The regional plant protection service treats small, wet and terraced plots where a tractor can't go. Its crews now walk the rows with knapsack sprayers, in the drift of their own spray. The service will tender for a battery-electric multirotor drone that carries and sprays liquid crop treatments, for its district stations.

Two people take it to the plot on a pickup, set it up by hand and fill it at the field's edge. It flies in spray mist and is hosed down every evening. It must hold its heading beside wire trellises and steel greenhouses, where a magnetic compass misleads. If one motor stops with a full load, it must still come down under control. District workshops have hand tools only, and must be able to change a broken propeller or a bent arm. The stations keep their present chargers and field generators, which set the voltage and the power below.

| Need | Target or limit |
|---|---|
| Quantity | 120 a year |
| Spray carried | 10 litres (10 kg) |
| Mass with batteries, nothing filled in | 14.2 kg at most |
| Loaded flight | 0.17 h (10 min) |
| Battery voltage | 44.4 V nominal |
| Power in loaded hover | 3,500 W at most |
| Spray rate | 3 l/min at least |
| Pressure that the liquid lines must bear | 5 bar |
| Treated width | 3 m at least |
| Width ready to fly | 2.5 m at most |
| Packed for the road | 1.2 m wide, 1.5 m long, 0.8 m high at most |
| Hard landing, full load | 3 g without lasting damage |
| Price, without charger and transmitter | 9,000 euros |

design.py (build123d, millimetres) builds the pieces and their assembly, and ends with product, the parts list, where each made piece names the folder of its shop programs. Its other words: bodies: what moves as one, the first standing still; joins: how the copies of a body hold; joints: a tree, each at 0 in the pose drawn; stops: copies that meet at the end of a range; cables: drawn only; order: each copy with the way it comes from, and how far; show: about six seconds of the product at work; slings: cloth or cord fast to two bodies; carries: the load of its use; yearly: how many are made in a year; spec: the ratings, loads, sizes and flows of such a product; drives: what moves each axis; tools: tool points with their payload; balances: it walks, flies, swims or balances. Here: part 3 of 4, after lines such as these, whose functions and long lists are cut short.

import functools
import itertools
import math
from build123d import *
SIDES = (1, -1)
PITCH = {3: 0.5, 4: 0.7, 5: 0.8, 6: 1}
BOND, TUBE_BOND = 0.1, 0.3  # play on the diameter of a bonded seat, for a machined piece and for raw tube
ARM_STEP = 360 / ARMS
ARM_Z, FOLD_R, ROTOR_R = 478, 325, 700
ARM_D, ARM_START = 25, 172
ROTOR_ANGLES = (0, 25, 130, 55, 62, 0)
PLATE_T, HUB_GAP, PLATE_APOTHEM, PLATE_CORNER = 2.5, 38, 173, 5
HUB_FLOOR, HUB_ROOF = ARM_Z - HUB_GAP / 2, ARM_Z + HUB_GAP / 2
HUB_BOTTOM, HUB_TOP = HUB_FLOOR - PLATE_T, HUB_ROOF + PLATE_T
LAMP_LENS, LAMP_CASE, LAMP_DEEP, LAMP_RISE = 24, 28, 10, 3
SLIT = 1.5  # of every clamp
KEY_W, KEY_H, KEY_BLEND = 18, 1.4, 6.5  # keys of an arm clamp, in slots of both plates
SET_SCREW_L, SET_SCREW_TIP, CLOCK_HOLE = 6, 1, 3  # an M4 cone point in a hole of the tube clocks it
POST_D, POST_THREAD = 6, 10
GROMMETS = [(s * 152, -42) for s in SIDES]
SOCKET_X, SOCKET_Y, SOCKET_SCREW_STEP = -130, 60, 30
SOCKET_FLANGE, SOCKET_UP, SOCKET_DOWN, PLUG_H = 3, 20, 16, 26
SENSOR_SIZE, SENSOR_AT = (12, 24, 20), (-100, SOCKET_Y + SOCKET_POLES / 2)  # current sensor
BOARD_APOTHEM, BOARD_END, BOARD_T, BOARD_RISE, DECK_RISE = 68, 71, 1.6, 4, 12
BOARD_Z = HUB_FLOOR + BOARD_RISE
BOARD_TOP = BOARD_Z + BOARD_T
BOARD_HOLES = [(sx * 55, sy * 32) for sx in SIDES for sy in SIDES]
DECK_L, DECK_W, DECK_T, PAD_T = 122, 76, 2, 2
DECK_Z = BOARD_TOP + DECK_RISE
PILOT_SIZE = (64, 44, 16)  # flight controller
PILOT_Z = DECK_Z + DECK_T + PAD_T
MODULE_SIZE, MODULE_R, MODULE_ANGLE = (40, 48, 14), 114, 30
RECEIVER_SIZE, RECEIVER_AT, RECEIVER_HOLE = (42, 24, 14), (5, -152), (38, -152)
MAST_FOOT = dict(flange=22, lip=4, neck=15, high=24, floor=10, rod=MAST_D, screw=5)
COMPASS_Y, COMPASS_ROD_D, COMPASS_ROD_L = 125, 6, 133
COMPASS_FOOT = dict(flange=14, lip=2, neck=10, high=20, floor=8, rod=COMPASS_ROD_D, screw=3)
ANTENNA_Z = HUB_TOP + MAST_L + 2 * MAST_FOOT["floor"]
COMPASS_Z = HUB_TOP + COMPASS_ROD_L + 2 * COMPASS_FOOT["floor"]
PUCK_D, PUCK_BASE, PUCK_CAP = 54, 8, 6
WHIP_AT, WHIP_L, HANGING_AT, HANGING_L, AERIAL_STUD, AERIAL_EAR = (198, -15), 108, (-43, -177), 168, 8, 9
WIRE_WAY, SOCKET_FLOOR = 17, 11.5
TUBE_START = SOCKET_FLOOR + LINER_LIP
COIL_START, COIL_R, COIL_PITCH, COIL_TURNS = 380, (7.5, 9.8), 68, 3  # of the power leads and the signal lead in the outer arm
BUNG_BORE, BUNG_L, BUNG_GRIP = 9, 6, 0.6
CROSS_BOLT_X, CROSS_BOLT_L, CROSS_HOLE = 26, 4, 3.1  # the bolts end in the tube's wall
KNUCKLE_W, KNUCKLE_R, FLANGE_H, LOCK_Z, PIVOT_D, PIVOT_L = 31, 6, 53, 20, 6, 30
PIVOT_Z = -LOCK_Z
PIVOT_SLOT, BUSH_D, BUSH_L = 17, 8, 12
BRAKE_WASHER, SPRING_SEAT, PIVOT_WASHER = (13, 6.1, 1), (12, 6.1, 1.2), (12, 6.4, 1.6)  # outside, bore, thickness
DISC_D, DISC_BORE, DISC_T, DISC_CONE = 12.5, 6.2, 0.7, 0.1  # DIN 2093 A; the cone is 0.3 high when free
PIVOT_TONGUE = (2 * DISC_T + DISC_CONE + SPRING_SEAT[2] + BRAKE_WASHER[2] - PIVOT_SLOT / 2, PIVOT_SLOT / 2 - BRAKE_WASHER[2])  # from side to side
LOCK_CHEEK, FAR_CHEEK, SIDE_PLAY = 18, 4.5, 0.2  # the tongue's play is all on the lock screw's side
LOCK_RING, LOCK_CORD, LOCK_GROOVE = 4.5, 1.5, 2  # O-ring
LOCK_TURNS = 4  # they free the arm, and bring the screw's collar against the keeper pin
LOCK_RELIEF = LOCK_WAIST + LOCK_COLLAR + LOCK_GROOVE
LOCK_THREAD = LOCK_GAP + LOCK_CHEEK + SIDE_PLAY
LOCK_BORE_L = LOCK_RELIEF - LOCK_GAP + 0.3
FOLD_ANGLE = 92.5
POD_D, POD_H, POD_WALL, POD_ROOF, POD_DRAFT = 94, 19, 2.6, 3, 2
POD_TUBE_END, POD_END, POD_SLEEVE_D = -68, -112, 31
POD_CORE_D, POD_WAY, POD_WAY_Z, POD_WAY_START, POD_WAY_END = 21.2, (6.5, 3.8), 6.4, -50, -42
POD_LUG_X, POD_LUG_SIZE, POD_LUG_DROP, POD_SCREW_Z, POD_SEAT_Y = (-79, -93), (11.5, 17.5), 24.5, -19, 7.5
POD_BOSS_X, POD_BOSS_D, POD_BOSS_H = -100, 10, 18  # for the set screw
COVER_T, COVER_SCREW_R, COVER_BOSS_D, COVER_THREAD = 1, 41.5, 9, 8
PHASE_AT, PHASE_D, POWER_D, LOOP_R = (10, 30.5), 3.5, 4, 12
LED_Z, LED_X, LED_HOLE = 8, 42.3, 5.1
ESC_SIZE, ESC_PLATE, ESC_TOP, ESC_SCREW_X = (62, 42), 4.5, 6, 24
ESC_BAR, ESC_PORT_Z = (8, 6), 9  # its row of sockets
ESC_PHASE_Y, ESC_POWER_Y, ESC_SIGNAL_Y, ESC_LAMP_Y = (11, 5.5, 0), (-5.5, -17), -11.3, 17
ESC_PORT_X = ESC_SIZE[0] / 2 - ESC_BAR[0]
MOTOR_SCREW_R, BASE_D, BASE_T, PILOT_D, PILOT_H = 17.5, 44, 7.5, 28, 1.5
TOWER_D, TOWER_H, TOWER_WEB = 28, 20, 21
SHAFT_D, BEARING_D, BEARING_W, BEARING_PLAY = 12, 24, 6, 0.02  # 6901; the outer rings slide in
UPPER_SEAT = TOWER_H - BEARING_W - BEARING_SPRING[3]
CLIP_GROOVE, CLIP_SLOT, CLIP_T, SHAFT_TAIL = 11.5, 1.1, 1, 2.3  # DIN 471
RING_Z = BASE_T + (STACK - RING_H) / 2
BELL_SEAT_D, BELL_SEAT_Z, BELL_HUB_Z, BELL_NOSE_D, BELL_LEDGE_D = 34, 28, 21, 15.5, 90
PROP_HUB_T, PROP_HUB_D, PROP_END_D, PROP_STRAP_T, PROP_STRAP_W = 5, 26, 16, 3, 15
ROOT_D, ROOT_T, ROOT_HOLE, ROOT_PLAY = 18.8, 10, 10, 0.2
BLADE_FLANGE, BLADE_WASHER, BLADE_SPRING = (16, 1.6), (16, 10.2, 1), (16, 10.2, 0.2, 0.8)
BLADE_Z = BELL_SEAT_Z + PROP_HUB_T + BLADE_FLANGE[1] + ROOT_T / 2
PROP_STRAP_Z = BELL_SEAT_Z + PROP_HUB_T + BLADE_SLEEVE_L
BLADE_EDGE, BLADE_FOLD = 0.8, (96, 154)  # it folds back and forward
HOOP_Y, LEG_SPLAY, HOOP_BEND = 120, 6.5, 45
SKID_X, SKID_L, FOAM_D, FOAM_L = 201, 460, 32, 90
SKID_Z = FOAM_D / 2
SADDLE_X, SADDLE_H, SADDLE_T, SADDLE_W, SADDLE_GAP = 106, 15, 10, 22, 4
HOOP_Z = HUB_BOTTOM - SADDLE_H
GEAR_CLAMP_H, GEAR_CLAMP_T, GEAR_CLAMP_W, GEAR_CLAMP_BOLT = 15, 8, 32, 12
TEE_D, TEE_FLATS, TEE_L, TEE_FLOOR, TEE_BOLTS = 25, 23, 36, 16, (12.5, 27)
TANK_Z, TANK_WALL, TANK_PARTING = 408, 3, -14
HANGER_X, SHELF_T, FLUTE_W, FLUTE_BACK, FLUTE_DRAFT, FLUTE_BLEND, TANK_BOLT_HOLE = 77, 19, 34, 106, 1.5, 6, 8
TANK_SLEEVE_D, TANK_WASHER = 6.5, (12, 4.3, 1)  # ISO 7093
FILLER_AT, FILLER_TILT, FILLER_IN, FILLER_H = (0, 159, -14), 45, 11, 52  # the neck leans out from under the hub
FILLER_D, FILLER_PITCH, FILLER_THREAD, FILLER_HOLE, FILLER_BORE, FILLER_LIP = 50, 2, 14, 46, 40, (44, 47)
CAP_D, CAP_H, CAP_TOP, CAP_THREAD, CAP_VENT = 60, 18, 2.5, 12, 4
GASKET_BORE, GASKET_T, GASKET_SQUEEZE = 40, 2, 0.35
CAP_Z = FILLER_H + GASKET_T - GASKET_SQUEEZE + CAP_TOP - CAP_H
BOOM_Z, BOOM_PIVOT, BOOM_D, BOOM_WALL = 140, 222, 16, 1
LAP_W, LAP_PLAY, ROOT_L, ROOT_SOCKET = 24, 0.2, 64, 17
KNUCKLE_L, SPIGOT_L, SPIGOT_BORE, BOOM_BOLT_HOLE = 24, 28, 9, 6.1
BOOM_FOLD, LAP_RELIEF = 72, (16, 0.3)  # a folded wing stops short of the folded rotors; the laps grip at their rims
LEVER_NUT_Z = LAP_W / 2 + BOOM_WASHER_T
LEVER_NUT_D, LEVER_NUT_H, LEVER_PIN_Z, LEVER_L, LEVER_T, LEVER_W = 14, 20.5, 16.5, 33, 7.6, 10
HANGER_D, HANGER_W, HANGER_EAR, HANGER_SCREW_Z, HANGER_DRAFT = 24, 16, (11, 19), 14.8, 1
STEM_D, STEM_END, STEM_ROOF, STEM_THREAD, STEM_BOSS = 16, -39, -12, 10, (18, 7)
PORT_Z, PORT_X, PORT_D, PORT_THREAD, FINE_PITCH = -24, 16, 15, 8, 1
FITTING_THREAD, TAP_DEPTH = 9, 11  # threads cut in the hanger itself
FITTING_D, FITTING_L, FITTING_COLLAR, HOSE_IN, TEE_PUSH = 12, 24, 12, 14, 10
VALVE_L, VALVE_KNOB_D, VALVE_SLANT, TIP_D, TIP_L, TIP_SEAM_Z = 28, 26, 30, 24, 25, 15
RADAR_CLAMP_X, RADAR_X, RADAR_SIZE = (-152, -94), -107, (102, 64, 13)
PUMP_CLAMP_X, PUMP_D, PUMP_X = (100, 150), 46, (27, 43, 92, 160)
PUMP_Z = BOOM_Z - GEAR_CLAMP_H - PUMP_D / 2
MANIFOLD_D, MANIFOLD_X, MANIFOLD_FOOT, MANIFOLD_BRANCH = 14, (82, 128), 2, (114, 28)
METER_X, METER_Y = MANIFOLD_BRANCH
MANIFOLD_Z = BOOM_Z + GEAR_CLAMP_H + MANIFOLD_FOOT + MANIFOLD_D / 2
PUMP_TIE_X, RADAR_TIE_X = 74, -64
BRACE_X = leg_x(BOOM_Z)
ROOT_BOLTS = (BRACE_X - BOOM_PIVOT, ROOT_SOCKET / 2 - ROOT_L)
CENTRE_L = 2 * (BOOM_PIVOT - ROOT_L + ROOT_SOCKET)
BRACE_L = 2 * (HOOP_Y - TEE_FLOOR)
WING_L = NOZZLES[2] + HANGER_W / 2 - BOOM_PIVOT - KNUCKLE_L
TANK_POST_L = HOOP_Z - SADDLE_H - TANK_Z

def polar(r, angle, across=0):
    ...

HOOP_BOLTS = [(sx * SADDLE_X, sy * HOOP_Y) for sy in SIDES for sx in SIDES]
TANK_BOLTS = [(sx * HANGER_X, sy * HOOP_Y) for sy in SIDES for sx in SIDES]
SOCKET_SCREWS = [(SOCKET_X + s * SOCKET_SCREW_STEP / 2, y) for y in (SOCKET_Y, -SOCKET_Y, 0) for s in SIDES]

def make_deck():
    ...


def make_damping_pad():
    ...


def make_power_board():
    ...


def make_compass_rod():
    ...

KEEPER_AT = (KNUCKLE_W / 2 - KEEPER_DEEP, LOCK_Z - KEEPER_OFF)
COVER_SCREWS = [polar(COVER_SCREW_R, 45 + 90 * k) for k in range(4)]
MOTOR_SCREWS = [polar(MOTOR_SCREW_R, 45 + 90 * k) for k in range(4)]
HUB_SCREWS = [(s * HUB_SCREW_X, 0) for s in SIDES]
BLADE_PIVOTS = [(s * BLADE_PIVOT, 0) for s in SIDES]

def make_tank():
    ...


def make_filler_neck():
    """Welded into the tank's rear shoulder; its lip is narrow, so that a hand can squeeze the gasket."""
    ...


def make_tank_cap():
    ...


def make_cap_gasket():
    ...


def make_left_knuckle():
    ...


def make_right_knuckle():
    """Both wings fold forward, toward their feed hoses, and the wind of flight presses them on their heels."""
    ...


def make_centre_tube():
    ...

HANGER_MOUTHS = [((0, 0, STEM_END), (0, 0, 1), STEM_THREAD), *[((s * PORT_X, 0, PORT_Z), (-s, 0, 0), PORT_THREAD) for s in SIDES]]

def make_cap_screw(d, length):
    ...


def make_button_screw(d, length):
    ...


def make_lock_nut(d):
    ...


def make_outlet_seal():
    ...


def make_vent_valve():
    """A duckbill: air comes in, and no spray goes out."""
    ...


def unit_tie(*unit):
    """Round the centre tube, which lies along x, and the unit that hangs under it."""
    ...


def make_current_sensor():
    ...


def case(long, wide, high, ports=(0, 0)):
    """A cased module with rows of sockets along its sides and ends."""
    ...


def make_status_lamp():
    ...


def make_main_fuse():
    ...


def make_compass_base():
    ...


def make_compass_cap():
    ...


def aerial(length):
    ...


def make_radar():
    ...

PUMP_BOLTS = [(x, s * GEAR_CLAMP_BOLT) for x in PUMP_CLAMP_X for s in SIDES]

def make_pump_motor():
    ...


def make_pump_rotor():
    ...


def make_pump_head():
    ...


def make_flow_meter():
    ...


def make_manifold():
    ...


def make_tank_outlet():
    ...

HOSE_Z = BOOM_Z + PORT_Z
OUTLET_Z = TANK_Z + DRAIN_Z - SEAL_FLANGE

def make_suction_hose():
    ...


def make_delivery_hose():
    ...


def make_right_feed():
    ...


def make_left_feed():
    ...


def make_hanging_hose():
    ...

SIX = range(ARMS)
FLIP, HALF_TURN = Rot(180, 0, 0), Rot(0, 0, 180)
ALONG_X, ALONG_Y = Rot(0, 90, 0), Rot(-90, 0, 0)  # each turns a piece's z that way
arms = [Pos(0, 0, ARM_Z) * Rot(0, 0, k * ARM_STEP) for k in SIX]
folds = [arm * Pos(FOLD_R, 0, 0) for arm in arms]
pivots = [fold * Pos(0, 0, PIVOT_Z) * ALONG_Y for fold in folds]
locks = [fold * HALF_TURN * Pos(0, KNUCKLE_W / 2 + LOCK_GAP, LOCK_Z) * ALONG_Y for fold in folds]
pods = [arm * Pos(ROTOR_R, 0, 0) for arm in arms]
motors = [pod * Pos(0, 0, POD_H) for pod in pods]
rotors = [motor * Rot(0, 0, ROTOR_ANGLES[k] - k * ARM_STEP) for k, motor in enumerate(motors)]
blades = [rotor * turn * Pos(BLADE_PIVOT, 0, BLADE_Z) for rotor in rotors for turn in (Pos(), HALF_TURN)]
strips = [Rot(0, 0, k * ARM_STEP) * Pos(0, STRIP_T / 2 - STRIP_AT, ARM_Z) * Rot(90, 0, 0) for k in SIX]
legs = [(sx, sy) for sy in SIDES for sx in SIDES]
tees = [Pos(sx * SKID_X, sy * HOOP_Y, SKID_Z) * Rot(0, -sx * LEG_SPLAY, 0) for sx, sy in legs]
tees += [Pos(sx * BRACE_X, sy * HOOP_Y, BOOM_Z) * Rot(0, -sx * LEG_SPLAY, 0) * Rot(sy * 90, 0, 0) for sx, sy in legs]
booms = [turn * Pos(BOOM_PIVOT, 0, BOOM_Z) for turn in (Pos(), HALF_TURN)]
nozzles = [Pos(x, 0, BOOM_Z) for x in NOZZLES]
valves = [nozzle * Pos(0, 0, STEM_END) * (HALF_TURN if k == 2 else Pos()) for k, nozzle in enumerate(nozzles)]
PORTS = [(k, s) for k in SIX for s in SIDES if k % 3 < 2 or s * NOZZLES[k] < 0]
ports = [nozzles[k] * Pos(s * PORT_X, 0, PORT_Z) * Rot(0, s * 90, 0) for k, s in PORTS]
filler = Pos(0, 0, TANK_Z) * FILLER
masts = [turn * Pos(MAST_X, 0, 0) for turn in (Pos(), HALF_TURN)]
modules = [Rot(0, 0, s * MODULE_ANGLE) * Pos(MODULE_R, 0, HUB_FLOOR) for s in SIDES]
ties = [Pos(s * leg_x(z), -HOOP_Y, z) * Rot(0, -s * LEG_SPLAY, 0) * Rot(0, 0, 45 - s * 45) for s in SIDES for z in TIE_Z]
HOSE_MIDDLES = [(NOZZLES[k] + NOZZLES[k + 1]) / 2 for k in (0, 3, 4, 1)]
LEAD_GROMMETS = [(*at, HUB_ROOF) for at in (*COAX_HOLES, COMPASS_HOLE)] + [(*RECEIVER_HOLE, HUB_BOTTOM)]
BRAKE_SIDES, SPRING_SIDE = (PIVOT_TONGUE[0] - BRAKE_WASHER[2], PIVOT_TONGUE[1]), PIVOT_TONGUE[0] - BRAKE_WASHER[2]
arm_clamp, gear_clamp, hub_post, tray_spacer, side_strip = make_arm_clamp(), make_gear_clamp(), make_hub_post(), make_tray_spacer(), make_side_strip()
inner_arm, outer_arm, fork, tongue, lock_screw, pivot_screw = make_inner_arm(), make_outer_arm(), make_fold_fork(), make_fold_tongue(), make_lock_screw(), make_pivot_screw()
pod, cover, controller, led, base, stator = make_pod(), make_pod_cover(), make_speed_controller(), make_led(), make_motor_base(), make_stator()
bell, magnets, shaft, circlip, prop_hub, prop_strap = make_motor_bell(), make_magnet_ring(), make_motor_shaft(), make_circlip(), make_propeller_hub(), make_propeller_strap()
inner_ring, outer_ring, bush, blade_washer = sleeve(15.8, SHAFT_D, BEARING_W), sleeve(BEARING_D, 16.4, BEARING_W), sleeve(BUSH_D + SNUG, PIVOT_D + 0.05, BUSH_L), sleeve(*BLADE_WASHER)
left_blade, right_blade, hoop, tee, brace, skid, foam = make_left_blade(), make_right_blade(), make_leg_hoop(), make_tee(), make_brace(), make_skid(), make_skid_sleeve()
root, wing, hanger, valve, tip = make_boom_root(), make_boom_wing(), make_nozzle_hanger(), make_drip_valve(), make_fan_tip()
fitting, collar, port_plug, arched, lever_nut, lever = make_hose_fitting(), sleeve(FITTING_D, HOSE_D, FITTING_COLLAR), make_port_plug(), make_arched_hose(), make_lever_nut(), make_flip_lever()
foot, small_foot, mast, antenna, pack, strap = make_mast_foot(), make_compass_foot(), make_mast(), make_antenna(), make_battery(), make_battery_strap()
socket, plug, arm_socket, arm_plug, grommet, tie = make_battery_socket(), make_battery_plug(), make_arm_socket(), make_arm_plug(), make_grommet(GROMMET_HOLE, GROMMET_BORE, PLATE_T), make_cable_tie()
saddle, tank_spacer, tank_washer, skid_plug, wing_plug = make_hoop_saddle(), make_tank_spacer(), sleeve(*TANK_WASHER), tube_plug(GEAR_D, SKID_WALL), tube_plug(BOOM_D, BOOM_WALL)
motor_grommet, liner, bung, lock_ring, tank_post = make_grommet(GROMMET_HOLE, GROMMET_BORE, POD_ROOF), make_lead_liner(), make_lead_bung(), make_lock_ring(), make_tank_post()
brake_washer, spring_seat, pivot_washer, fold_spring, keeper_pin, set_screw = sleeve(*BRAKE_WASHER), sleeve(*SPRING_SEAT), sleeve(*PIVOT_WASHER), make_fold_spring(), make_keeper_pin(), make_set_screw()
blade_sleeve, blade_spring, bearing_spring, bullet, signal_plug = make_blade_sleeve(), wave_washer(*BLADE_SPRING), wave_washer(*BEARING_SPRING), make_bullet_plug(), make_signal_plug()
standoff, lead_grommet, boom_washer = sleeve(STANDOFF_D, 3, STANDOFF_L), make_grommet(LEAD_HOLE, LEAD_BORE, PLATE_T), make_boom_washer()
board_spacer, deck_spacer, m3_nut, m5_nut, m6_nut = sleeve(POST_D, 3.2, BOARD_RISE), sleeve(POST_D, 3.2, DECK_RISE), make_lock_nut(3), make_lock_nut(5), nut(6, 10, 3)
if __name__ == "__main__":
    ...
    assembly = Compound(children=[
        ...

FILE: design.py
        *[Pos(SOCKET_X, s * SOCKET_Y, HUB_TOP + SOCKET_UP) * plug for s in SIDES],  # Battery plug
        Pos(SOCKET_X, 0, HUB_TOP) * make_main_fuse(),  # Main fuse-1
        *[Pos(x, y, HUB_TOP + SOCKET_FLANGE) * make_button_screw(3, 10) for x, y in SOCKET_SCREWS],  # Socket screw
        *[Pos(x, y, HUB_ROOF) * FLIP * m3_nut for x, y in SOCKET_SCREWS],  # Socket nut
        Pos(*SENSOR_AT, HUB_ROOF) * make_current_sensor(),  # Current sensor-1
        *[Pos(x, y, HUB_BOTTOM) * grommet for x, y in GROMMETS],  # Grommet
        *[Pos(*at) * lead_grommet for at in LEAD_GROMMETS],  # Lead grommet
        *[Pos(x, y, HUB_FLOOR) * board_spacer for x, y in BOARD_HOLES],  # Board spacer
        Pos(0, 0, BOARD_Z) * make_power_board(),  # Power board-1
        *[Rot(0, 0, k * ARM_STEP) * Pos(BOARD_APOTHEM, 0, BOARD_TOP) * arm_socket for k in SIX],  # Arm socket
        *[Rot(0, 0, k * ARM_STEP) * Pos(BOARD_APOTHEM, 0, BOARD_TOP) * arm_plug for k in SIX],  # Arm plug
        *[Pos(x, y, BOARD_TOP) * deck_spacer for x, y in BOARD_HOLES],  # Deck spacer
        Pos(0, 0, DECK_Z) * make_deck(),  # Deck-1
        *[Pos(x, y, DECK_Z + DECK_T) * make_button_screw(3, 30) for x, y in BOARD_HOLES],  # Deck screw
        *[Pos(x, y, HUB_BOTTOM) * FLIP * m3_nut for x, y in BOARD_HOLES],  # Deck nut
        Pos(0, 0, DECK_Z + DECK_T) * make_damping_pad(),  # Damping pad-1
        Pos(0, 0, PILOT_Z) * case(*PILOT_SIZE, (5, 3)),  # Flight controller-1
        modules[0] * case(*MODULE_SIZE, (1, 3)),  # GNSS receiver-1
        modules[1] * case(*MODULE_SIZE, (1, 1)),  # Data link-1
        Pos(*RECEIVER_AT, HUB_BOTTOM) * FLIP * case(*RECEIVER_SIZE),  # Radio receiver-1
        strips[0] * Pos(0, LAMP_RISE, 0) * make_status_lamp(),  # Status lamp-1
        *[at * end * foot for at in masts for end in (Pos(0, 0, HUB_TOP), Pos(0, 0, ANTENNA_Z) * FLIP)],  # Mast foot
        *[at * Pos(0, 0, HUB_ROOF) * FLIP * make_button_screw(5, 10) for at in masts],  # Mast screw
        *[at * Pos(0, 0, HUB_TOP + MAST_FOOT["floor"]) * mast for at in masts],  # Mast
        *[at * Pos(0, 0, ANTENNA_Z) * antenna for at in masts],  # GNSS antenna
        *[Pos(0, COMPASS_Y, 0) * end * small_foot for end in (Pos(0, 0, HUB_TOP), Pos(0, 0, COMPASS_Z) * FLIP)],  # Compass foot
        Pos(0, COMPASS_Y, HUB_ROOF) * FLIP * make_button_screw(3, 8),  # Compass screw-1
        Pos(0, COMPASS_Y, HUB_TOP + COMPASS_FOOT["floor"]) * make_compass_rod(),  # Compass rod-1
        Pos(0, COMPASS_Y, COMPASS_Z) * make_compass_base(),  # Compass base-1
        Pos(0, COMPASS_Y, COMPASS_Z + PUCK_BASE) * make_compass_cap(),  # Compass cap-1
        Pos(*WHIP_AT, HUB_TOP) * aerial(WHIP_L),  # Whip aerial-1
        Pos(*HANGING_AT, HUB_BOTTOM) * FLIP * aerial(HANGING_L),  # Hanging aerial-1
        *[at * m6_nut for at in (Pos(*WHIP_AT, HUB_ROOF) * FLIP, Pos(*HANGING_AT, HUB_FLOOR))],  # Aerial nut
        *[at * HALF_TURN * Pos(TUBE_START, 0, 0) * ALONG_X * inner_arm for at in folds],  # Inner arm
        *[at * HALF_TURN * fork for at in folds],  # Fold fork
        *[at * tongue for at in folds],  # Fold tongue
        *[at * Pos(0, 0, (sum(PIVOT_TONGUE) - BUSH_L) / 2) * bush for at in pivots],  # Fold bush
        *[at * Pos(0, 0, side) * brake_washer for at in pivots for side in BRAKE_SIDES],  # Brake washer
        *[at * Pos(0, 0, SPRING_SIDE - n * DISC_T) * FLIP * fold_spring for at in pivots for n in range(2)],  # Fold spring
        *[at * Pos(0, 0, -PIVOT_SLOT / 2) * spring_seat for at in pivots],  # Spring seat
        *[at * Pos(0, 0, KNUCKLE_W / 2 - PIVOT_L) * pivot_screw for at in pivots],  # Pivot screw
        *[at * Pos(0, 0, -KNUCKLE_W / 2) * FLIP * pivot_washer for at in pivots],  # Pivot washer
        *[at * Pos(0, 0, -KNUCKLE_W / 2 - PIVOT_WASHER[2]) * FLIP * m5_nut for at in pivots],  # Pivot nut
        *[at * lock_screw for at in locks],  # Lock screw
        *[at * Pos(0, 0, LOCK_GROOVE / 2 - LOCK_RELIEF) * lock_ring for at in locks],  # Lock ring
        *[at * HALF_TURN * Pos(1, *KEEPER_AT) * ALONG_X * Rot(0, 0, -90) * keeper_pin for at in folds],  # Keeper pin
        *[at * turn * Pos(SOCKET_FLOOR, 0, 0) * ALONG_X * liner for at in folds for turn in (HALF_TURN, Pos())],  # Lead liner
        *[at * Pos(x * CROSS_BOLT_X, s * KNUCKLE_W / 2, 0) * Rot(-s * 90, 0, 0) * make_button_screw(3, CROSS_BOLT_L) for at in folds for x in (-1, 1) for s in SIDES],  # Cross bolt
        *[at * Pos(TUBE_START, 0, 0) * ALONG_X * outer_arm for at in folds],  # Outer arm
        *[at * Pos(POD_TUBE_END - BUNG_L, 0, 0) * ALONG_X * bung for at in pods],  # Lead bung
        *[at * pod for at in pods],  # Pod
        *[at * Pos(x, POD_SEAT_Y, POD_SCREW_Z) * ALONG_Y * make_cap_screw(4, 16) for at in pods for x in POD_LUG_X],  # Pod screw
        *[at * Pos(0, 0, -COVER_T) * cover for at in pods],  # Pod cover
        *[at * Pos(x, y, -COVER_T) * FLIP * make_button_screw(3, 8) for at in pods for x, y in COVER_SCREWS],  # Cover screw
        *[at * controller for at in pods],  # Speed controller

        *[at * Pos(s * ESC_SCREW_X, 0, -COVER_T) * FLIP * make_button_screw(3, 5) for at in pods for s in SIDES],  # Controller screw
        *[at * Pos(ESC_PORT_X, y, ESC_PORT_Z) * ALONG_X * bullet for at in pods for y in ESC_PHASE_Y + ESC_POWER_Y],  # Bullet plug
        *[at * Pos(ESC_PORT_X, y, ESC_PORT_Z) * signal_plug for at in pods for y in (ESC_SIGNAL_Y, ESC_LAMP_Y)],  # Signal plug
        *[at * Pos(LED_X, 0, LED_Z) * ALONG_X * Rot(0, 0, 90) * led for at in pods],  # Arm LED
        *[at * Pos(*PHASE_AT, -POD_ROOF) * motor_grommet for at in motors],  # Motor grommet
        *[at * base for at in motors],  # Motor base
        *[at * Pos(x, y, -POD_ROOF) * FLIP * make_cap_screw(4, 10) for at in motors for x, y in MOTOR_SCREWS],  # Motor screw
        *[at * stator for at in motors],  # Stator
        *[at * Pos(0, 0, z) * outer_ring for at in motors for z in (0, TOWER_H - BEARING_W)],  # Bearing outer ring
        *[at * Pos(0, 0, z) * inner_ring for at in motors for z in (0, TOWER_H - BEARING_W)],  # Bearing inner ring
        *[at * Pos(0, 0, UPPER_SEAT) * bearing_spring for at in motors],  # Bearing spring
        *[at * shaft for at in rotors],  # Motor shaft
        *[at * Pos(0, 0, -CLIP_T) * circlip for at in rotors],  # Circlip
        *[at * bell for at in rotors],  # Motor bell
        *[at * Pos(0, 0, RING_Z) * magnets for at in rotors],  # Magnet ring
        *[at * Pos(0, 0, BELL_SEAT_Z) * prop_hub for at in rotors],  # Propeller hub
        *[at * Pos(x, y, BELL_SEAT_Z + PROP_HUB_T) * make_button_screw(4, 12) for at in rotors for x, y in HUB_SCREWS],  # Hub screw
        *[at * Pos(0, 0, PROP_STRAP_Z) * prop_strap for at in rotors],  # Propeller strap
        *[at * Pos(0, 0, -ROOT_T / 2 - BLADE_FLANGE[1]) * blade_sleeve for at in blades],  # Blade sleeve
        *[at * Pos(0, 0, ROOT_T / 2) * blade_washer for at in blades],  # Blade washer
        *[at * Pos(0, 0, ROOT_T / 2 + BLADE_WASHER[2]) * blade_spring for at in blades],  # Blade spring
        *[at * Pos(0, 0, PROP_STRAP_Z + PROP_STRAP_T - BLADE_Z) * make_button_screw(6, 25) for at in blades],  # Blade screw
        *[at * Pos(0, 0, BELL_SEAT_Z - BLADE_Z) * FLIP * m6_nut for at in blades],  # Blade nut
        *[at * right_blade for k in SIX[::2] for at in blades[2 * k:2 * k + 2]],  # Right blade
        *[at * left_blade for k in SIX[1::2] for at in blades[2 * k:2 * k + 2]],  # Left blade
        *[Pos(0, s * HOOP_Y, 0) * hoop for s in SIDES],  # Leg hoop
        *[Pos(x, y, HOOP_Z) * turn * saddle for turn in (FLIP, Pos()) for x, y in HOOP_BOLTS],  # Hoop saddle
        *[Pos(x, y, HOOP_Z) * turn * saddle for turn in (FLIP, Pos()) for x, y in TANK_BOLTS],  # Tank saddle
        *[Pos(x, y, HUB_FLOOR) * make_button_screw(4, 40) for x, y in HOOP_BOLTS + TANK_BOLTS],  # Hoop bolt
        *[Pos(x, y, HOOP_Z - SADDLE_H) * FLIP * make_lock_nut(4) for x, y in HOOP_BOLTS],  # Hoop nut
        *[at * tee for at in tees],  # Tee
        *[at * Pos(sx * TEE_FLATS / 2, 0, z) * Rot(0, sx * 90, 0) * make_button_screw(3, 30) for at, (sx, sy) in zip(tees, 2 * legs) for z in TEE_BOLTS],  # Tee bolt
        *[at * Pos(-sx * TEE_FLATS / 2, 0, z) * Rot(0, -sx * 90, 0) * m3_nut for at, (sx, sy) in zip(tees, 2 * legs) for z in TEE_BOLTS],  # Tee nut
        *[turn * Pos(BRACE_X, -BRACE_L / 2, BOOM_Z) * Rot(0, 90 - LEG_SPLAY, 0) * ALONG_Y * brace for turn in (Pos(), HALF_TURN)],  # Brace
        *[Pos(s * SKID_X, -SKID_L / 2, SKID_Z) * ALONG_Y * skid for s in SIDES],  # Skid
        *[Pos(sx * SKID_X, sy * SKID_L / 2, SKID_Z) * Rot(sy * 90, 0, 0) * foam for sx, sy in legs],  # Skid sleeve
        *[Pos(sx * SKID_X, sy * SKID_L / 2, SKID_Z) * Rot(-sy * 90, 0, 0) * skid_plug for sx, sy in legs],  # Skid plug
        *[at * tie for at in ties],  # Cable tie
        Pos(0, 0, TANK_Z) * make_tank(),  # Tank-1
        filler * make_filler_neck(),  # Filler neck-1
        filler * Pos(0, 0, FILLER_H - GASKET_SQUEEZE) * make_cap_gasket(),  # Cap gasket-1
        filler * Pos(0, 0, CAP_Z) * make_tank_cap(),  # Tank cap-1
        filler * Pos(0, 0, CAP_Z + CAP_H) * make_vent_valve(),  # Vent valve-1
        Pos(0, 0, OUTLET_Z) * make_outlet_seal(),  # Outlet seal-1
        Pos(0, 0, OUTLET_Z) * make_tank_outlet(),  # Tank outlet-1
        *[Pos(x, y, TANK_Z) * tank_post for x, y in TANK_BOLTS],  # Tank post
        *[Pos(x, y, TANK_Z - SHELF_T) * tank_spacer for x, y in TANK_BOLTS],  # Tank spacer
        *[Pos(x, y, TANK_Z - SHELF_T) * FLIP * tank_washer for x, y in TANK_BOLTS],  # Tank washer
        *[Pos(x, y, TANK_Z - SHELF_T - TANK_WASHER[2]) * FLIP * make_cap_screw(4, 30) for x, y in TANK_BOLTS],  # Tank bolt
        Pos(-CENTRE_L / 2, 0, BOOM_Z) * Rot(90, 0, 0) * ALONG_X * make_centre_tube(),  # Centre tube-1
        *[at * root for at in booms],  # Boom root
        *[at * Pos(0, 0, LAP_W / 2) * boom_washer for at in booms],  # Boom washer
        *[at * Pos(x, 0, z) * make_button_screw(3, 30) for at in booms for x, z in zip(ROOT_BOLTS, (LEVER_NUT_Z, LAP_W / 2))],  # Root bolt
        *[at * Pos(x, 0, -LAP_W / 2) * FLIP * m3_nut for at in booms for x in ROOT_BOLTS],  # Root nut
        *[at * Pos(0, 0, -LAP_W / 2) * FLIP * make_button_screw(6, 35) for at in booms],  # Boom bolt
        booms[0] * make_right_knuckle(),  # Right knuckle-1
        booms[1] * make_left_knuckle(),  # Left knuckle-1
        *[at * Pos(0, 0, LEVER_NUT_Z) * lever_nut for at in booms],  # Lever nut
        *[at * Pos(0, 0, LEVER_NUT_Z + LEVER_PIN_Z) * Rot(flip, 0, 0) * lever for at, flip in zip(booms, (90, 0))],  # Flip lever
        *[at * Pos(KNUCKLE_L, 0, 0) * ALONG_X * wing for at in booms],  # Boom wing
        *[at * Pos(KNUCKLE_L + WING_L, 0, 0) * ALONG_X * wing_plug for at in booms],  # Wing plug
        *[at * hanger for at in nozzles],  # Nozzle hanger
        *[at * Pos(0, -HANGER_EAR[0] / 2, HANGER_SCREW_Z) * ALONG_Y * FLIP * make_button_screw(3, 16) for at in nozzles],  # Hanger screw
        *[at * Pos(0, HANGER_EAR[0] / 2, HANGER_SCREW_Z) * ALONG_Y * m3_nut for at in nozzles],  # Hanger nut
        *[at * valve for at in valves],  # Drip valve
        *[at * Pos(0, 0, -VALVE_L) * tip for at in valves],  # Fan tip
        *[at * fitting for at in ports],  # Hose fitting
        *[at * Pos(0, 0, FITTING_L) * collar for at in ports],  # Fitting collar
        *[nozzles[k] * Pos(s * PORT_X, 0, PORT_Z) * Rot(0, s * 90, 0) * port_plug for k, s in ((2, 1), (5, -1))],  # Port plug
        *[Pos(x, 0, BOOM_Z) * gear_clamp for x in RADAR_CLAMP_X],  # Radar clamp
        Pos(0, 0, BOOM_Z - GEAR_CLAMP_H) * make_radar(),  # Radar-1
        *[Pos(x, s * GEAR_CLAMP_BOLT, BOOM_Z + GEAR_CLAMP_H) * make_button_screw(3, 35) for x in (*RADAR_CLAMP_X, PUMP_CLAMP_X[1]) for s in SIDES],  # Clamp screw
        *[Pos(x, 0, BOOM_Z) * gear_clamp for x in PUMP_CLAMP_X],  # Pump clamp
        *[Pos(x, y, BOOM_Z + GEAR_CLAMP_H + MANIFOLD_FOOT) * make_cap_screw(3, 40) for x, y in PUMP_BOLTS[:2]],  # Manifold screw
        Pos(0, 0, PUMP_Z) * make_pump_motor(),  # Pump motor-1
        Pos(0, 0, PUMP_Z) * make_pump_rotor(),  # Pump rotor-1
        Pos(0, 0, PUMP_Z) * make_pump_head(),  # Pump head-1
        Pos(PUMP_TIE_X, 0, BOOM_Z) * unit_tie(PUMP_D - 2, PUMP_D - 2, 7, BOOM_Z - PUMP_Z),  # Pump tie-1
        Pos(RADAR_TIE_X, 0, BOOM_Z) * unit_tie(*RADAR_SIZE[1:], 0.5, GEAR_CLAMP_H + RADAR_SIZE[2] / 2),  # Radar tie-1
        Pos(METER_X, METER_Y, MANIFOLD_Z) * ALONG_Y * make_flow_meter(),  # Flow meter-1
        Pos(0, 0, MANIFOLD_Z) * make_manifold(),  # Manifold-1
        Pos() * make_suction_hose(),  # Suction hose-1
        Pos() * make_delivery_hose(),  # Delivery hose-1
        Pos() * make_right_feed(),  # Right feed hose-1
        Pos() * make_left_feed(),  # Left feed hose-1
        *[Pos(x, 0, HOSE_Z) * arched for x in HOSE_MIDDLES[:3]],  # Arched hose
        Pos(HOSE_MIDDLES[3], 0, HOSE_Z) * make_hanging_hose(),  # Hanging hose-1
    ])


# ---------------------------------------------------------------- the product
ALU, HARD_ALU, LAMINATE, NYLON = "aluminium 6061-T6", "aluminium 7075-T6", "phenolic laminate", "PA6-GF30"
SHEET_ALU, LOCK_STEEL, SOFT_RUBBER = "aluminium 5052-H32", "stainless steel 420", "rubber EPDM"
BLACK, RED, SILVER, BRIGHT, CARBON, DARK = "#17181a anodised", "#c8261e anodised", "#c9ccd0 anodised", "plain aluminium", "#1b1c1f plastic", "black plastic"
TOP, UNDER = (0, 0, 1), (0, 0, -1)


def copies(name, first, last=None):
    return [f"{name}-{n}" for n in range(first, (last or first) + 1)]


def share(name, k, each=1):
    """The copies of a piece that belong to arm, blade or nozzle k."""
    return copies(name, k * each + 1, (k + 1) * each)


def one(name, k=0):
    return f"{name}-{k + 1}"


def blade_copy(b):
    k, side = divmod(b, 2)
    return one("Left blade" if k % 2 else "Right blade", k // 2 * 2 + side)


def spot(at, *point):
    return [round(v, 3) for v in (at * Pos(*point)).position]


def way(at, *direction):
    return [round(v, 6) for v in (at * Pos(*direction)).position - at.position]


def made(name, material, finish, folder=None, **more):
    return {name: {"folder": folder or name.lower().replace(" ", "_"), "material": material, "finish": finish, **more}}


def bought(name, what, material, finish, grams, **more):
    return {name: {"bought": what, "material": material, "finish": finish, "grams": grams, **more}}


def standard(what, *names, finish="stainless steel"):
    return {name: {"bought": what, "finish": finish} for name in names}


def thread(d, start, end, male=False, pitch=None):
    return {"male": male, "d": d, "pitch": pitch or PITCH[d], "from": list(start), "to": list(end)}


def tapped(d, places, start, end):
    return [thread(d, (x, y, start), (x, y, end)) for x, y in places]


MOTOR = "frameless outrunner motor 8412, 36 slots, 42 magnets, 140 KV, 44 V, 24 A continuous, 1800 W peak"
PUMP = "diaphragm pump with brushless motor and driver, 24 V 60 W, 5 l/min, pressure switch and relief valve 5 bar"
COMPASS = "GNSS and compass puck 5 V 0.5 W"
FITTING = "push-in fitting M8x1, 8 mm hose, long, with O-ring, 10 bar"
LEVER = "flip-lever clamping nut M6"
HOSE = "polyurethane hose 8 x 5, 10 bar"
CROSS_THREADS = [thread(3, (CROSS_BOLT_X, s * KNUCKLE_W / 2, 0), (CROSS_BOLT_X, s * (ARM_D + TUBE_BOND) / 2, 0)) for s in SIDES]
pieces = {
    **made("Lower plate", HARD_ALU, BLACK), **made("Upper plate", HARD_ALU, BLACK), **made("Hatch lid", SHEET_ALU, BLACK), **made("Hatch gasket", "foam", "black rubber"),
    **made("Front strip", LAMINATE, CARBON), **made("Side strip", LAMINATE, CARBON),
    **made("Battery tray", LAMINATE, CARBON), **made("Deck", LAMINATE, CARBON), **made("Damping pad", "foam", "grey foam"), **made("Power board", "FR4", "green plastic"),
    **made("Arm clamp", ALU, BLACK, threads=tapped(4, [(0, 0)], HUB_GAP / 2 + KEY_H, ARM_D / 2)), **made("Tray spacer", ALU, BLACK),
    **made("Hub post", ALU, RED, threads=tapped(3, [(0, 0)], 0, POST_THREAD + 1) + tapped(3, [(0, 0)], HUB_GAP, HUB_GAP - POST_THREAD - 1)),
    **made("Mast foot", ALU, BRIGHT, threads=tapped(5, [(0, 0)], 0, MAST_FOOT["floor"])), **made("Mast", ALU, BLACK),
    **made("Compass foot", ALU, BLACK, threads=tapped(3, [(0, 0)], 0, COMPASS_FOOT["floor"])), **made("Compass rod", HARD_ALU, BLACK),
    **made("Inner arm", HARD_ALU, BLACK), **made("Outer arm", HARD_ALU, BLACK), **made("Lead bung", SOFT_RUBBER, "black rubber"),
    **made("Fold fork", ALU, BLACK, threads=[*CROSS_THREADS, thread(6, (0, KNUCKLE_W / 2 - LOCK_BORE_L, LOCK_Z), (0, KNUCKLE_W / 2 - LOCK_CHEEK, LOCK_Z))]),
    **made("Fold tongue", ALU, BLACK, threads=CROSS_THREADS),
    **made("Lock screw", LOCK_STEEL, "stainless steel", threads=[thread(6, (0, 0, -LOCK_RELIEF), (0, 0, 0.75 - LOCK_THREAD), True)]),
    **made("Pod", "aluminium A356", "#1c1d1f paint", threads=tapped(3, COVER_SCREWS, 0, COVER_THREAD) + tapped(4, [(POD_BOSS_X, 0)], POD_BOSS_H, ARM_D / 2)
           + [thread(4, (x, -SLIT / 2, POD_SCREW_Z), (x, -POD_SEAT_Y, POD_SCREW_Z)) for x in POD_LUG_X]),
    **made("Pod cover", SHEET_ALU, BLACK),
    **made("Motor base", ALU, BLACK, threads=tapped(4, MOTOR_SCREWS, 0, BASE_T)), **made("Motor bell", ALU, BLACK, threads=tapped(4, HUB_SCREWS, BELL_SEAT_Z, BELL_HUB_Z)),
    **made("Motor shaft", "stainless steel 303", "stainless steel"),
    **made("Propeller hub", HARD_ALU, BLACK, threads=tapped(6, BLADE_PIVOTS, PROP_HUB_T, 0)), **made("Propeller strap", HARD_ALU, BLACK),
    **made("Right blade", NYLON, CARBON), **made("Left blade", NYLON, CARBON), **made("Blade sleeve", HARD_ALU, BLACK),
    **made("Leg hoop", ALU, BRIGHT), **made("Brace", ALU, BRIGHT), **made("Skid", ALU, BRIGHT), **made("Centre tube", ALU, BRIGHT),
    **made("Tee", ALU, BLACK), **made("Skid sleeve", "foam", "black rubber"),
    **made("Hoop saddle", ALU, RED), **made("Tank saddle", ALU, SILVER, "hoop_saddle"), **made("Radar clamp", ALU, RED, "gear_clamp"), **made("Pump clamp", ALU, BLACK, "gear_clamp"),
    **made("Tank", "HDPE", "#9ed6cd plastic"), **made("Tank post", ALU, BRIGHT, threads=tapped(4, [(0, 0)], 0, TANK_POST_L)),
    **made("Filler neck", "HDPE", "#d9e6e0 plastic", threads=[thread(FILLER_D, (0, 0, FILLER_H), (0, 0, FILLER_H - FILLER_THREAD), True, FILLER_PITCH)]),
    **made("Tank cap", "HDPE", "#f2782a plastic", threads=[thread(FILLER_D, (0, 0, 0), (0, 0, CAP_THREAD), pitch=FILLER_PITCH)]),
    **made("Cap gasket", "rubber FKM", "black rubber"), **made("Tank spacer", ALU, BRIGHT),
    **made("Boom root", ALU, BLACK, threads=tapped(6, [(0, 0)], -LAP_W / 2, 0)), **made("Right knuckle", ALU, BLACK), **made("Left knuckle", ALU, BLACK),
    **made("Boom washer", "stainless steel 304", "stainless steel"), **made("Boom wing", ALU, BLACK),
    **made("Nozzle hanger", NYLON, DARK, threads=[thread(d, at, Vector(at) + Vector(inward) * TAP_DEPTH, pitch=FINE_PITCH) for at, inward, d in HANGER_MOUTHS]),
    **standard("ISO4762 M3x50", "Arm bolt"), **standard("ISO4762 M3x40", "Manifold screw"), **standard("ISO4762 M4x16", "Pod screw", finish="blackened steel"), **standard("ISO4762 M4x10", "Motor screw"),
    **standard("ISO4762 M4x30", "Tank bolt"), **standard("ISO7380 M6x35", "Boom bolt", finish="blackened steel"),
    **standard("ISO7380 M3x4", "Cross bolt"), **standard("ISO7380 M3x5", "Controller screw", "Lid screw"), **standard("ISO7380 M3x8", "Cover screw", "Compass screw"), **standard("ISO7380 M3x10", "Post screw", "Socket screw"),
    **standard("ISO7380 M3x16", "Hanger screw"), **standard("ISO7380 M3x30", "Tray screw", "Deck screw", "Tee bolt", "Root bolt"), **standard("ISO7380 M3x35", "Clamp screw"),
    **standard("ISO7380 M4x40", "Hoop bolt"), **standard("ISO7380 M4x12", "Hub screw"), **standard("ISO7380 M5x10", "Mast screw"),
    **standard("ISO7380 M6x25", "Blade screw", finish="zinc steel"), **standard(f"ORING {LOCK_RING}x{LOCK_CORD}", "Lock ring", finish="black rubber"),  # the blade screws are of class 10.9
    **standard("ISO10511 M3", "Arm nut", "Socket nut", "Deck nut", "Tee nut", "Root nut", "Hanger nut"), **standard("ISO10511 M4", "Hoop nut"), **standard("ISO7040 M5", "Pivot nut"),
    **standard("ISO4035 M6", "Aerial nut", "Blade nut"), **standard("ISO7089 M6", "Pivot washer"), **standard("STANDOFF M3x5", "Lid standoff"), **standard("BEARING 6901", "Bearing outer ring", "Bearing inner ring"),
    **standard("LED 5", "Arm LED", finish="#27e08a plastic"),
    **bought("Pivot screw", "shoulder screw 6 x 30, M5, ISO 7379, 12.9", "alloy steel 12.9", "blackened steel", 10.4, threads=[thread(5, (0, 0, -2.4), (0, 0, -9.5), True)]),
    **bought("Fold bush", "plain bush 6 x 8 x 12, bearing plastic, 80 MPa", "filled PA6", "dark grey plastic", 0.4),
    **bought("Fold spring", "disc spring DIN 2093 A, 12.5 x 6.2 x 0.7, 660 N", "stainless spring steel 301", "stainless steel", 0.51, flexible=True),
    **bought("Brake washer", "friction washer 6.1 x 13 x 1, ground", LAMINATE, "brown plastic", 0.15),
    **bought("Spring seat", "hardened support washer DIN 988 S 6 x 12 x 1.2", "stainless steel 420", "stainless steel", 0.8),
    **bought("Keeper pin", "slotted spring pin ISO 8752 2 x 10, heavy duty, 2.82 kN", "stainless spring steel 301", "stainless steel", 0.146, flexible=True),
    **bought("Set screw", "cone-point set screw ISO 4027 M4 x 6", "stainless steel 304", "stainless steel", 0.4, threads=[thread(4, (0, 0, 0), (0, 0, (4 - SET_SCREW_TIP) / 2 - SET_SCREW_L), True)]),
    **bought("Blade washer", "nylon washer 10.2 x 16 x 1", "PA6", DARK, 0.14),
    **bought("Blade spring", "wave spring washer 10 x 16 x 0.2, for 10 mm shaft, 30 N", "stainless spring steel 301", "stainless steel", 0.187, flexible=True),
    **bought("Bearing spring", "wave spring washer for bearing 6901, 23.6 x 19.6 x 0.3, 35 N", "stainless spring steel 301", "stainless steel", 0.32, flexible=True),
    **bought("Circlip", "shaft circlip DIN 471 12 x 1, groove 11.5 x 1.1", "spring steel", "blackened spring steel", 0.5),
    **bought("Tank washer", "large washer ISO7093 M4, 12 x 1", "stainless steel 304", "stainless steel", 0.8),
    **bought("Lead liner", "flanged plain bush 15 x 17 x 12, flange 23, plastic", "filled PA6", "dark grey plastic", 1.15),
    **bought("Outlet seal", "top-hat tank grommet for a 20 mm hole and a 16 mm spigot", "rubber FKM", "black rubber", 3),
    **bought("Vent valve", "duckbill vent valve for a 4 mm hole, opens at 5 mbar", "rubber FKM", "black rubber", 0.2),
    **bought("Main fuse", "panel fuse holder with lid, and bolt-in MIDI fuse 58 V 200 A", "PA6", DARK, 28),
    **bought("Current sensor", "Hall current sensor 300 A, 5 V 0.1 W, window 9.5", "PBT-GF30", DARK, 16),
    **bought("Board spacer", "nylon spacer sleeve 3.2 x 6 x 4", "PA6", "white plastic", 0.1), **bought("Deck spacer", "nylon spacer sleeve 3.2 x 6 x 12", "PA6", "white plastic", 0.3),
    **bought("Grommet", "rubber grommet for a 16 mm hole, bore 12, 2.5 mm panel", "rubber", "black rubber", 1, flexible=True),
    **bought("Lead grommet", "rubber grommet for a 6 mm hole, bore 3.5, 2.5 mm panel", "rubber", "black rubber", 0.2, flexible=True),
    **bought("Motor grommet", "rubber grommet for a 16 mm hole, bore 12, 3 mm panel", "rubber", "black rubber", 1.2, flexible=True),
    **bought("Skid plug", "rubber end plug for tube dia. 18 x 1", "rubber", "#b9bbb8 rubber", 1.6), **bought("Wing plug", "rubber end plug for tube dia. 16 x 1", "rubber", "black rubber", 2),
    **bought("Cable tie", "cable tie 3.6 x 140, nylon, 180 N", "PA6", DARK, 0.5, flexible=True),
    **{name: piece for name in ("Pump tie", "Radar tie") for piece in bought(name, "cable tie 3.6 x 250, nylon, 180 N", "PA6", DARK, 0.9, flexible=True).values()},
    **bought("Stator", MOTOR, "copper on silicon steel", "copper", 225),
    **bought("Magnet ring", MOTOR, "steel and neodymium", "nickel", 100),
    **bought("Speed controller", "potted brushless speed controller 12S 80 A, sensorless, with lamp output and sockets", "aluminium and FR4", "#23512f plastic", 50, threads=tapped(3, [(s * ESC_SCREW_X, 0) for s in SIDES], 0, ESC_PLATE)),
    **bought("Battery", "lithium-polymer battery pack 6S 22.2 V 16 Ah 15C with protection and thermistor", "lithium polymer", "#b9b9b4 plastic", 1900),
    **bought("Battery strap", "hook-and-loop strap 20 x 520", "fabric", "#2a2a2a fabric", 11, flexible=True),
    **bought("Battery socket", "keyed panel socket, 10 mm contacts, 200 A, 300 A peak", "PA6", "#e3cf5e plastic", 28),
    **bought("Battery plug", "keyed anti-spark plug, 10 mm contacts, 200 A, 300 A peak", "PA6", "#e3cf5e plastic", 30),
    **bought("Bullet plug", "sleeved bullet plug 3.5 mm with slit spring pin, 60 A", "brass", "gold", 0.6), **bought("Signal plug", "keyed two-pole crimp plug, 2 mm pitch, 2 A", "PA6", "white plastic", 0.2),
    **bought("Arm socket", "XT60PW board socket 60 A", "PA6", "yellow plastic", 3.5), **bought("Arm plug", "XT60 plug 60 A", "PA6", "yellow plastic", 4),
    **bought("Flight controller", "flight controller 5 V 3 W, three inertial units, two barometers", "aluminium", "#3b3f46 plastic", 60),
    **bought("GNSS receiver", "dual-antenna RTK GNSS receiver module 5 V 2 W", "aluminium", "grey plastic", 40), **bought("Data link", "telemetry radio module 5 V 1 W", "aluminium", "grey plastic", 30),
    **bought("Radio receiver", "2.4 GHz control receiver 5 V 0.5 W", "ABS", DARK, 16), **bought("Status lamp", "status lamp module 5 V 1 W", "PC", "#c9cbc8 plastic", 12),
    **bought("GNSS antenna", "active GNSS antenna, 76 mm, M5 stud, SMA", "ASA", "#efe8cf plastic", 65, threads=[thread(5, (0, 0, 0), (0, 0, -8), True)]),
    **bought("Compass base", COMPASS, "ABS", DARK, 22, threads=[thread(3, (0, 0, 0), (0, 0, -6), True)]), **bought("Compass cap", COMPASS, "ABS", "white plastic", 8),
    **bought("Whip aerial", "whip aerial 108 mm, M6 bulkhead", "TPE", "black rubber", 10, threads=[thread(6, (0, 0, 0), (0, 0, -AERIAL_STUD), True)]),
    **bought("Hanging aerial", "whip aerial 168 mm, M6 bulkhead", "TPE", "black rubber", 14, threads=[thread(6, (0, 0, 0), (0, 0, -AERIAL_STUD), True)]),
    **bought("Radar", "24 GHz height radar 5 V 1.5 W, 15 m, IP67", "PC", DARK, 85, threads=tapped(3, [(x, s * GEAR_CLAMP_BOLT) for x in RADAR_CLAMP_X for s in SIDES], 0, -8)),
    **bought("Pump motor", PUMP, "steel", DARK, 200, threads=tapped(3, PUMP_BOLTS, PUMP_D / 2, PUMP_D / 2 - 10)), **bought("Pump rotor", PUMP, "steel", "steel", 60),  # dry, behind the diaphragm
    **bought("Pump head", PUMP, "PP", "#6f6f68 plastic", 95),
    **bought("Flow meter", "turbine flow meter 5 V, 0.3 to 6 l/min, 8 mm stem and push-in", "acetal (POM)", DARK, 22),
    **bought("Manifold", "push-in tee with foot, 8 mm hose, 10 bar", "acetal (POM)", DARK, 12),
    **bought("Tank outlet", "tank outlet elbow with barbed 16 mm spigot, strainer and empty sensor 5 V, 12 mm push-in", "PP", "#14182e plastic", 18),
    **bought("Hose fitting", FITTING, "acetal (POM)", DARK, 4, threads=[thread(PORT_THREAD, (0, 0, 0), (0, 0, -FITTING_THREAD), True, FINE_PITCH)]), **bought("Fitting collar", FITTING, "stainless steel 304", "nickel", 3),
    **bought("Port plug", "screw plug M8x1 with O-ring", "acetal (POM)", DARK, 1.2, threads=[thread(PORT_THREAD, (0, 0, 0), (0, 0, -FITTING_THREAD), True, FINE_PITCH)]),  # it also bleeds the line
    **bought("Drip valve", "nozzle body M10x1 with O-ring and diaphragm anti-drip valve, 0.7 bar", "PP", DARK, 17, threads=[thread(STEM_THREAD, (0, 0, 0), (0, 0, FITTING_THREAD), True, FINE_PITCH)]),  # set in sealant with its fan along the boom
    **bought("Fan tip", "flat fan tip 110-015 in bayonet cap, with strainer and gasket, 0.6 l/min at 3 bar", "acetal (POM)", "#0f9a55 plastic", 7),
    **bought("Lever nut", LEVER, "aluminium", BLACK, 6, threads=tapped(6, [(0, 0)], 0, 11.5)), **bought("Flip lever", LEVER, "aluminium", BLACK, 6),
    **bought("Suction hose", "polyurethane hose 12 x 8, 10 bar", "TPU", "#e6e6da plastic", 15, flexible=True),
    **{name: piece for name, grams in (("Delivery hose", 8), ("Right feed hose", 11), ("Left feed hose", 19), ("Arched hose", 11), ("Hanging hose", 10))
       for piece in bought(name, HOSE, "TPU", "#d5dadb plastic", grams, flexible=True).values()},
}

bodies = {"frame": ["Lower plate-1"], "tank cap": ["Tank cap-1", "Cap gasket-1", "Vent valve-1"], "pump rotor": ["Pump rotor-1"]}
KNUCKLES = ["Right knuckle-1", "Left knuckle-1"]
joins, joints, stops, drives = [], [], [], []
for k in SIX:
    n, arm, rotor = k + 1, f"arm {k + 1}", f"rotor {k + 1}"
    bodies[arm] = [one(name, k) for name in ("Fold tongue", "Fold bush", "Outer arm", "Lead bung", "Pod", "Pod cover", "Speed controller", "Arm LED", "Motor grommet", "Motor base", "Bearing spring", "Stator")]
    bodies[arm] += [one("Lead liner", 2 * k + 1), one("Set screw", 3 * k + 2), *share("Cross bolt", 2 * k + 1, 2), *share("Bullet plug", k, 5), *share("Signal plug", k, 2)]
    bodies[arm] += [c for name, each in (("Pod screw", 2), ("Cover screw", 4), ("Controller screw", 2), ("Motor screw", 4), ("Bearing outer ring", 2)) for c in share(name, k, each)]
    bodies[f"lock {n}"] = [one("Lock screw", k), one("Lock ring", k)]
    bodies[rotor] = [one(name, k) for name in ("Motor bell", "Motor shaft", "Circlip", "Magnet ring", "Propeller hub", "Propeller strap")]
    bodies[rotor] += [c for name, each in (("Bearing inner ring", 2), ("Hub screw", 2), ("Blade sleeve", 2), ("Blade washer", 2), ("Blade spring", 2), ("Blade screw", 2), ("Blade nut", 2)) for c in share(name, k, each)]
    joins += [[one(a, k), one(b, k), how] for a, b, how in (
        ("Inner arm", "Fold fork", "glue"), ("Outer arm", "Fold tongue", "glue"), ("Fold bush", "Fold tongue", "press"), ("Pod", "Outer arm", "clamp"), ("Arm LED", "Pod", "glue"), ("Motor grommet", "Pod", "snap"),
        ("Stator", "Motor base", "glue"), ("Magnet ring", "Motor bell", "glue"), ("Motor shaft", "Motor bell", "press"), ("Circlip", "Motor shaft", "snap"), ("Arm plug", "Arm socket", "press"),
        ("Lead bung", "Outer arm", "press"), ("Keeper pin", "Fold fork", "press"))]
    joins += [[liner, one(name, k), "press"] for liner, name in zip(share("Lead liner", k, 2), ("Fold fork", "Fold tongue"))]
    joins += [[c, one("Speed controller", k), "press"] for c in share("Bullet plug", k, 5) + share("Signal plug", k, 2)] + [[one("Lid standoff", k), "Upper plate-1", "press"]]
    # The lower bearing takes the thrust; the upper one's outer ring floats on a wave spring, which preloads both
    joins += [[one("Bearing outer ring", 2 * k), one("Motor base", k), "glue"]] + [[ring, one("Motor shaft", k), "press"] for ring in share("Bearing inner ring", k, 2)]
    joins += [[clamp, one("Inner arm", k), "clamp"] for clamp in share("Arm clamp", k, 2)] + [[one("Arm socket", k), "Power board-1", "solder"]]
    joins += [[one("Nozzle hanger", k), one("Boom wing", k // 3), "clamp"], [one("Fan tip", k), one("Drip valve", k), "press"]]  # the tip is held by a bayonet
    ACROSS = (k * ARM_STEP + 90 - ROTOR_ANGLES[k]) % 180  # lays the propeller across its arm
    first = {f"lock {n}": 360 * LOCK_TURNS, rotor: ACROSS, **({f"boom nut {k // 3 + 1}": 180, f"boom {k // 3 + 1}": BOOM_FOLD} if k % 3 == 0 else {})}
    joints += [
        {"name": f"fold {n}", "type": "hinge", "on": "frame", "moves": arm, "at": spot(folds[k], 0, 0, PIVOT_Z), "axis": way(arms[k], 0, 1, 0), "range": [0, FOLD_ANGLE], "after": first,
         "holds_by": [one("Lock screw", k), one("Fold tongue", k)]},
        {"name": f"lock {n}", "type": "screw", "on": "frame", "moves": f"lock {n}", "at": spot(folds[k], 0, 0, LOCK_Z), "axis": way(arms[k], 0, -1, 0), "pitch": PITCH[6], "range": [0, 360 * LOCK_TURNS]},
        {"name": rotor, "type": "hinge", "on": arm, "moves": rotor, "at": spot(motors[k], 0, 0, 0), "axis": TOP}]
    stops += [{"joint": f"fold {n}", "at": at, "between": [one("Fold tongue", k), one("Fold fork", k)]} for at in (0, FOLD_ANGLE)]
    stops += [{"joint": f"lock {n}", "at": at, "between": [one("Lock screw", k), one(name, k)]} for at, name in ((0, "Fold tongue"), (360 * LOCK_TURNS, "Keeper pin"))]
    drives.append({"joint": rotor, "by": [one("Stator", k), one("Magnet ring", k)], "rated": 1.6, "peak": 2.5, "speed": 33600})
    for b in (2 * k, 2 * k + 1):
        bodies[f"blade {b + 1}"] = [blade_copy(b)]
        joints.append({"name": f"blade {b + 1}", "type": "hinge", "on": rotor, "moves": f"blade {b + 1}", "at": spot(blades[b], 0, 0, 0), "axis": TOP if k % 2 else UNDER,
                       "range": [-BLADE_FOLD[0], BLADE_FOLD[1]], "holds_by": [one("Blade washer", b), blade_copy(b)]})
        stops += [{"joint": f"blade {b + 1}", "at": at, "between": [blade_copy(b), one(name, k)]} for at, name in ((-BLADE_FOLD[0], "Motor bell"), (BLADE_FOLD[1], "Motor shaft"))]

for w in range(2):
    boom, lever_nut = f"boom {w + 1}", f"boom nut {w + 1}"
    bodies[boom] = [KNUCKLES[w], *(one(name, w) for name in ("Boom wing", "Wing plug", "Port plug"))] + (["Right feed hose-1", "Arched hose-1", "Hanging hose-1"], ["Left feed hose-1", *copies("Arched hose", 2, 3)])[w]
    bodies[boom] += [c for name, each in (("Nozzle hanger", 3), ("Hanger screw", 3), ("Hanger nut", 3), ("Drip valve", 3), ("Fan tip", 3), ("Hose fitting", 5), ("Fitting collar", 5)) for c in share(name, w, each)]
    bodies[lever_nut], bodies[f"lever {w + 1}"] = [one("Lever nut", w)], [one("Flip lever", w)]
    joins += [[one("Boom wing", w), KNUCKLES[w], "glue"], [one("Wing plug", w), one("Boom wing", w), "press"], ["Centre tube-1", one("Boom root", w), "glue"], [one("Brace", w), one("Boom root", w), "glue"]]
    joints += [
        {"name": boom, "type": "hinge", "on": "frame", "moves": boom, "at": spot(booms[w], 0, 0, 0), "axis": (UNDER, TOP)[w], "range": [0, BOOM_FOLD], "after": {lever_nut: 180}, "holds_by": [one("Boom washer", w), KNUCKLES[w]]},
        {"name": lever_nut, "type": "screw", "on": "frame", "moves": lever_nut, "at": spot(booms[w], 0, 0, 0), "axis": TOP, "pitch": PITCH[6], "range": [0, 360 * 12], "comes_out": True},
        {"name": f"lever {w + 1}", "type": "hinge", "on": lever_nut, "moves": f"lever {w + 1}", "at": spot(booms[w], 0, 0, LEVER_NUT_Z + LEVER_PIN_Z), "axis": way(booms[w], 1, 0, 0),
         "range": ([-180, 0], [-90, 90])[w], "holds_by": [one("Lever nut", w), one("Flip lever", w)]}]
    stops += [{"joint": boom, "at": at, "between": [KNUCKLES[w], one("Boom root", w)]} for at in (0, BOOM_FOLD)]
joints += [{"name": "pump", "type": "hinge", "on": "frame", "moves": "pump rotor", "at": [PUMP_X[2], 0, PUMP_Z], "axis": [1, 0, 0]},
           {"name": "tank cap", "type": "screw", "on": "frame", "moves": "tank cap", "at": spot(filler, 0, 0, CAP_Z), "axis": way(filler, 0, 0, 1), "pitch": FILLER_PITCH, "range": [0, 2520], "comes_out": True}]
drives.append({"joint": "pump", "by": ["Pump motor-1", "Pump rotor-1"], "rated": 0.15, "peak": 0.3, "speed": 18000})


def fitting_at(k, s):
    return one("Hose fitting", PORTS.index((k, s)))


joins += [[one("Tee", t), one("Leg hoop", t % 4 // 2), "clamp"] for t in range(8)] + [[one("Tee", t), one("Skid" if t < 4 else "Brace", t % 2), "clamp"] for t in range(8)]
joins += [[clamp, "Centre tube-1", "clamp"] for name in ("Radar clamp", "Pump clamp") for clamp in copies(name, 1, 2)]
joins += [[one(name, c), one("Skid", c % 2), how] for name, how in (("Skid sleeve", "glue"), ("Skid plug", "press")) for c in range(4)]
joins += [[one("Mast foot", c), one("Mast", c // 2), "glue"] for c in range(4)] + [[c, "Compass rod-1", "glue"] for c in copies("Compass foot", 1, 2)]
joins += [[c, "Lower plate-1", "glue"] for c in ("GNSS receiver-1", "Data link-1", "Radio receiver-1")] + [[c, "Lower plate-1", "snap"] for c in copies("Grommet", 1, 2)]
joins += [["Status lamp-1", "Front strip-1", "glue"], ["Damping pad-1", "Deck-1", "glue"], ["Flight controller-1", "Damping pad-1", "glue"]]
joins += [["Current sensor-1", "Upper plate-1", "glue"], ["Hatch gasket-1", "Hatch lid-1", "glue"]] + [[one("Lead grommet", c), "Upper plate-1" if c < 3 else "Lower plate-1", "snap"] for c in range(4)]
joins += [[tie_copy, held, "tie"] for tie_copy, unit in (("Pump tie-1", "Pump head-1"), ("Radar tie-1", "Radar-1")) for held in (unit, "Centre tube-1")]
joins += [["Filler neck-1", "Tank-1", "weld"], ["Outlet seal-1", "Tank-1", "press"], ["Tank outlet-1", "Outlet seal-1", "press"], ["Vent valve-1", "Tank cap-1", "snap"]]
joins += [[one("Battery plug", c), one("Battery socket", c), "press"] for c in range(2)] + [[c, "Leg hoop-2", "tie"] for c in copies("Cable tie", 1, 4)]
joins += [[strap, held, "tie"] for strap in copies("Battery strap", 1, 2) for held in ("Battery tray-1", "Battery-1", "Battery-2")]  # closed by hook and loop
joins += [["Flow meter-1", "Manifold-1", "press"]]  # its stem and the hoses are held by the toothed collets of push-in fittings
joins += [[hose_copy, end, "press"] for hose_copy, *ends in (
    ("Suction hose-1", "Tank outlet-1", "Pump head-1"), ("Delivery hose-1", "Pump head-1", "Flow meter-1"), ("Right feed hose-1", "Manifold-1", fitting_at(0, -1)), ("Left feed hose-1", "Manifold-1", fitting_at(3, 1)),
    ("Arched hose-1", fitting_at(0, 1), fitting_at(1, -1)), ("Hanging hose-1", fitting_at(1, 1), fitting_at(2, -1)),
    ("Arched hose-2", fitting_at(3, -1), fitting_at(4, 1)), ("Arched hose-3", fitting_at(4, -1), fitting_at(5, 1))) for end in ends]


#   The red lead passes the Hall sensor, by which the flight controller counts the charge used and holds the lasting current under 150 A.
#   Each speed controller (80 A, 40 A at the peak) takes it by an XT60 plug, two 12 AWG leads and two bullets, and drives its stator by three 14 AWG leads with bullets and its lamp by a twin lead.
#   24 V 2.5 A from the board's fused converter, with the flight controller's speed signal, reaches the pump's own driver by the lead down the right leg.
#   5 V 3 A from the board's second converter reaches the flight controller, which feeds the current sensor, GNSS receiver, compass, data link, radio receiver and status lamp,
#   the radar and the empty sensor by two leads down the left leg, and the flow meter by the second lead down the right leg.
#   The motors have no brake or encoder. The transmitter disarms them, a controller stops without its signal, and either battery plug opens the whole circuit.
def lead(d, colour, start, end, *points, bodies=None):
    """A cable through the points, which leaves along start and arrives along end."""
    points = [Vector(*p) for p in points]
    ways = [Vector(*start), *((b - a).normalized() + (c - b).normalized() for a, b, c in zip(points, points[1:], points[2:])), Vector(*end)]
    return {"d": d, "finish": f"{colour} rubber", "through": [[body, [round(v, 2) for v in p], [round(v, 3) for v in w.normalized()]] for body, p, w in zip(bodies or itertools.repeat("frame"), points, ways)]}


def arm_lead(k, d, colour, start, hub, y, z, coil_r, *lane):
    """From the hub through both tubes to the speed controller's far end; it is coiled in the outer arm, with 40 mm of slack for the fold."""
    inner = [(ARM_START, y, z), (FOLD_R - CROSS_BOLT_X, y, z), (FOLD_R - 6, y, z)]  # the three lie side by side in one braided sleeve, which isn't drawn
    coil = [(COIL_START + COIL_PITCH * q / 4, *polar(coil_r, 90 * (q + 1) - 10 * y)) for q in range(4 * COIL_TURNS + 1)]
    pod = [(POD_TUBE_END - BUNG_L, y, z), (POD_WAY_START - 1, y, POD_WAY_Z - 0.4 + z), (POD_WAY_END, y, POD_WAY_Z + 0.6 + z), *lane]
    outer = [(FOLD_R + CROSS_BOLT_X, y, z), *coil, *[(ROTOR_R + x, *across) for x, *across in pod]]
    return lead(d, colour, start, way(arms[k], 1, 0, 0), *hub, *[spot(arms[k], *p) for p in inner + outer], bodies=["frame"] * (len(hub) + len(inner)) + [f"arm {k + 1}"] * len(outer))


def pod_lead(k, d, colour, start, *points):
    return lead(d, colour, way(pods[k], *start), way(pods[k], 1, 0, 0), *[spot(pods[k], *p) for p in points], bodies=itertools.repeat(f"arm {k + 1}"))
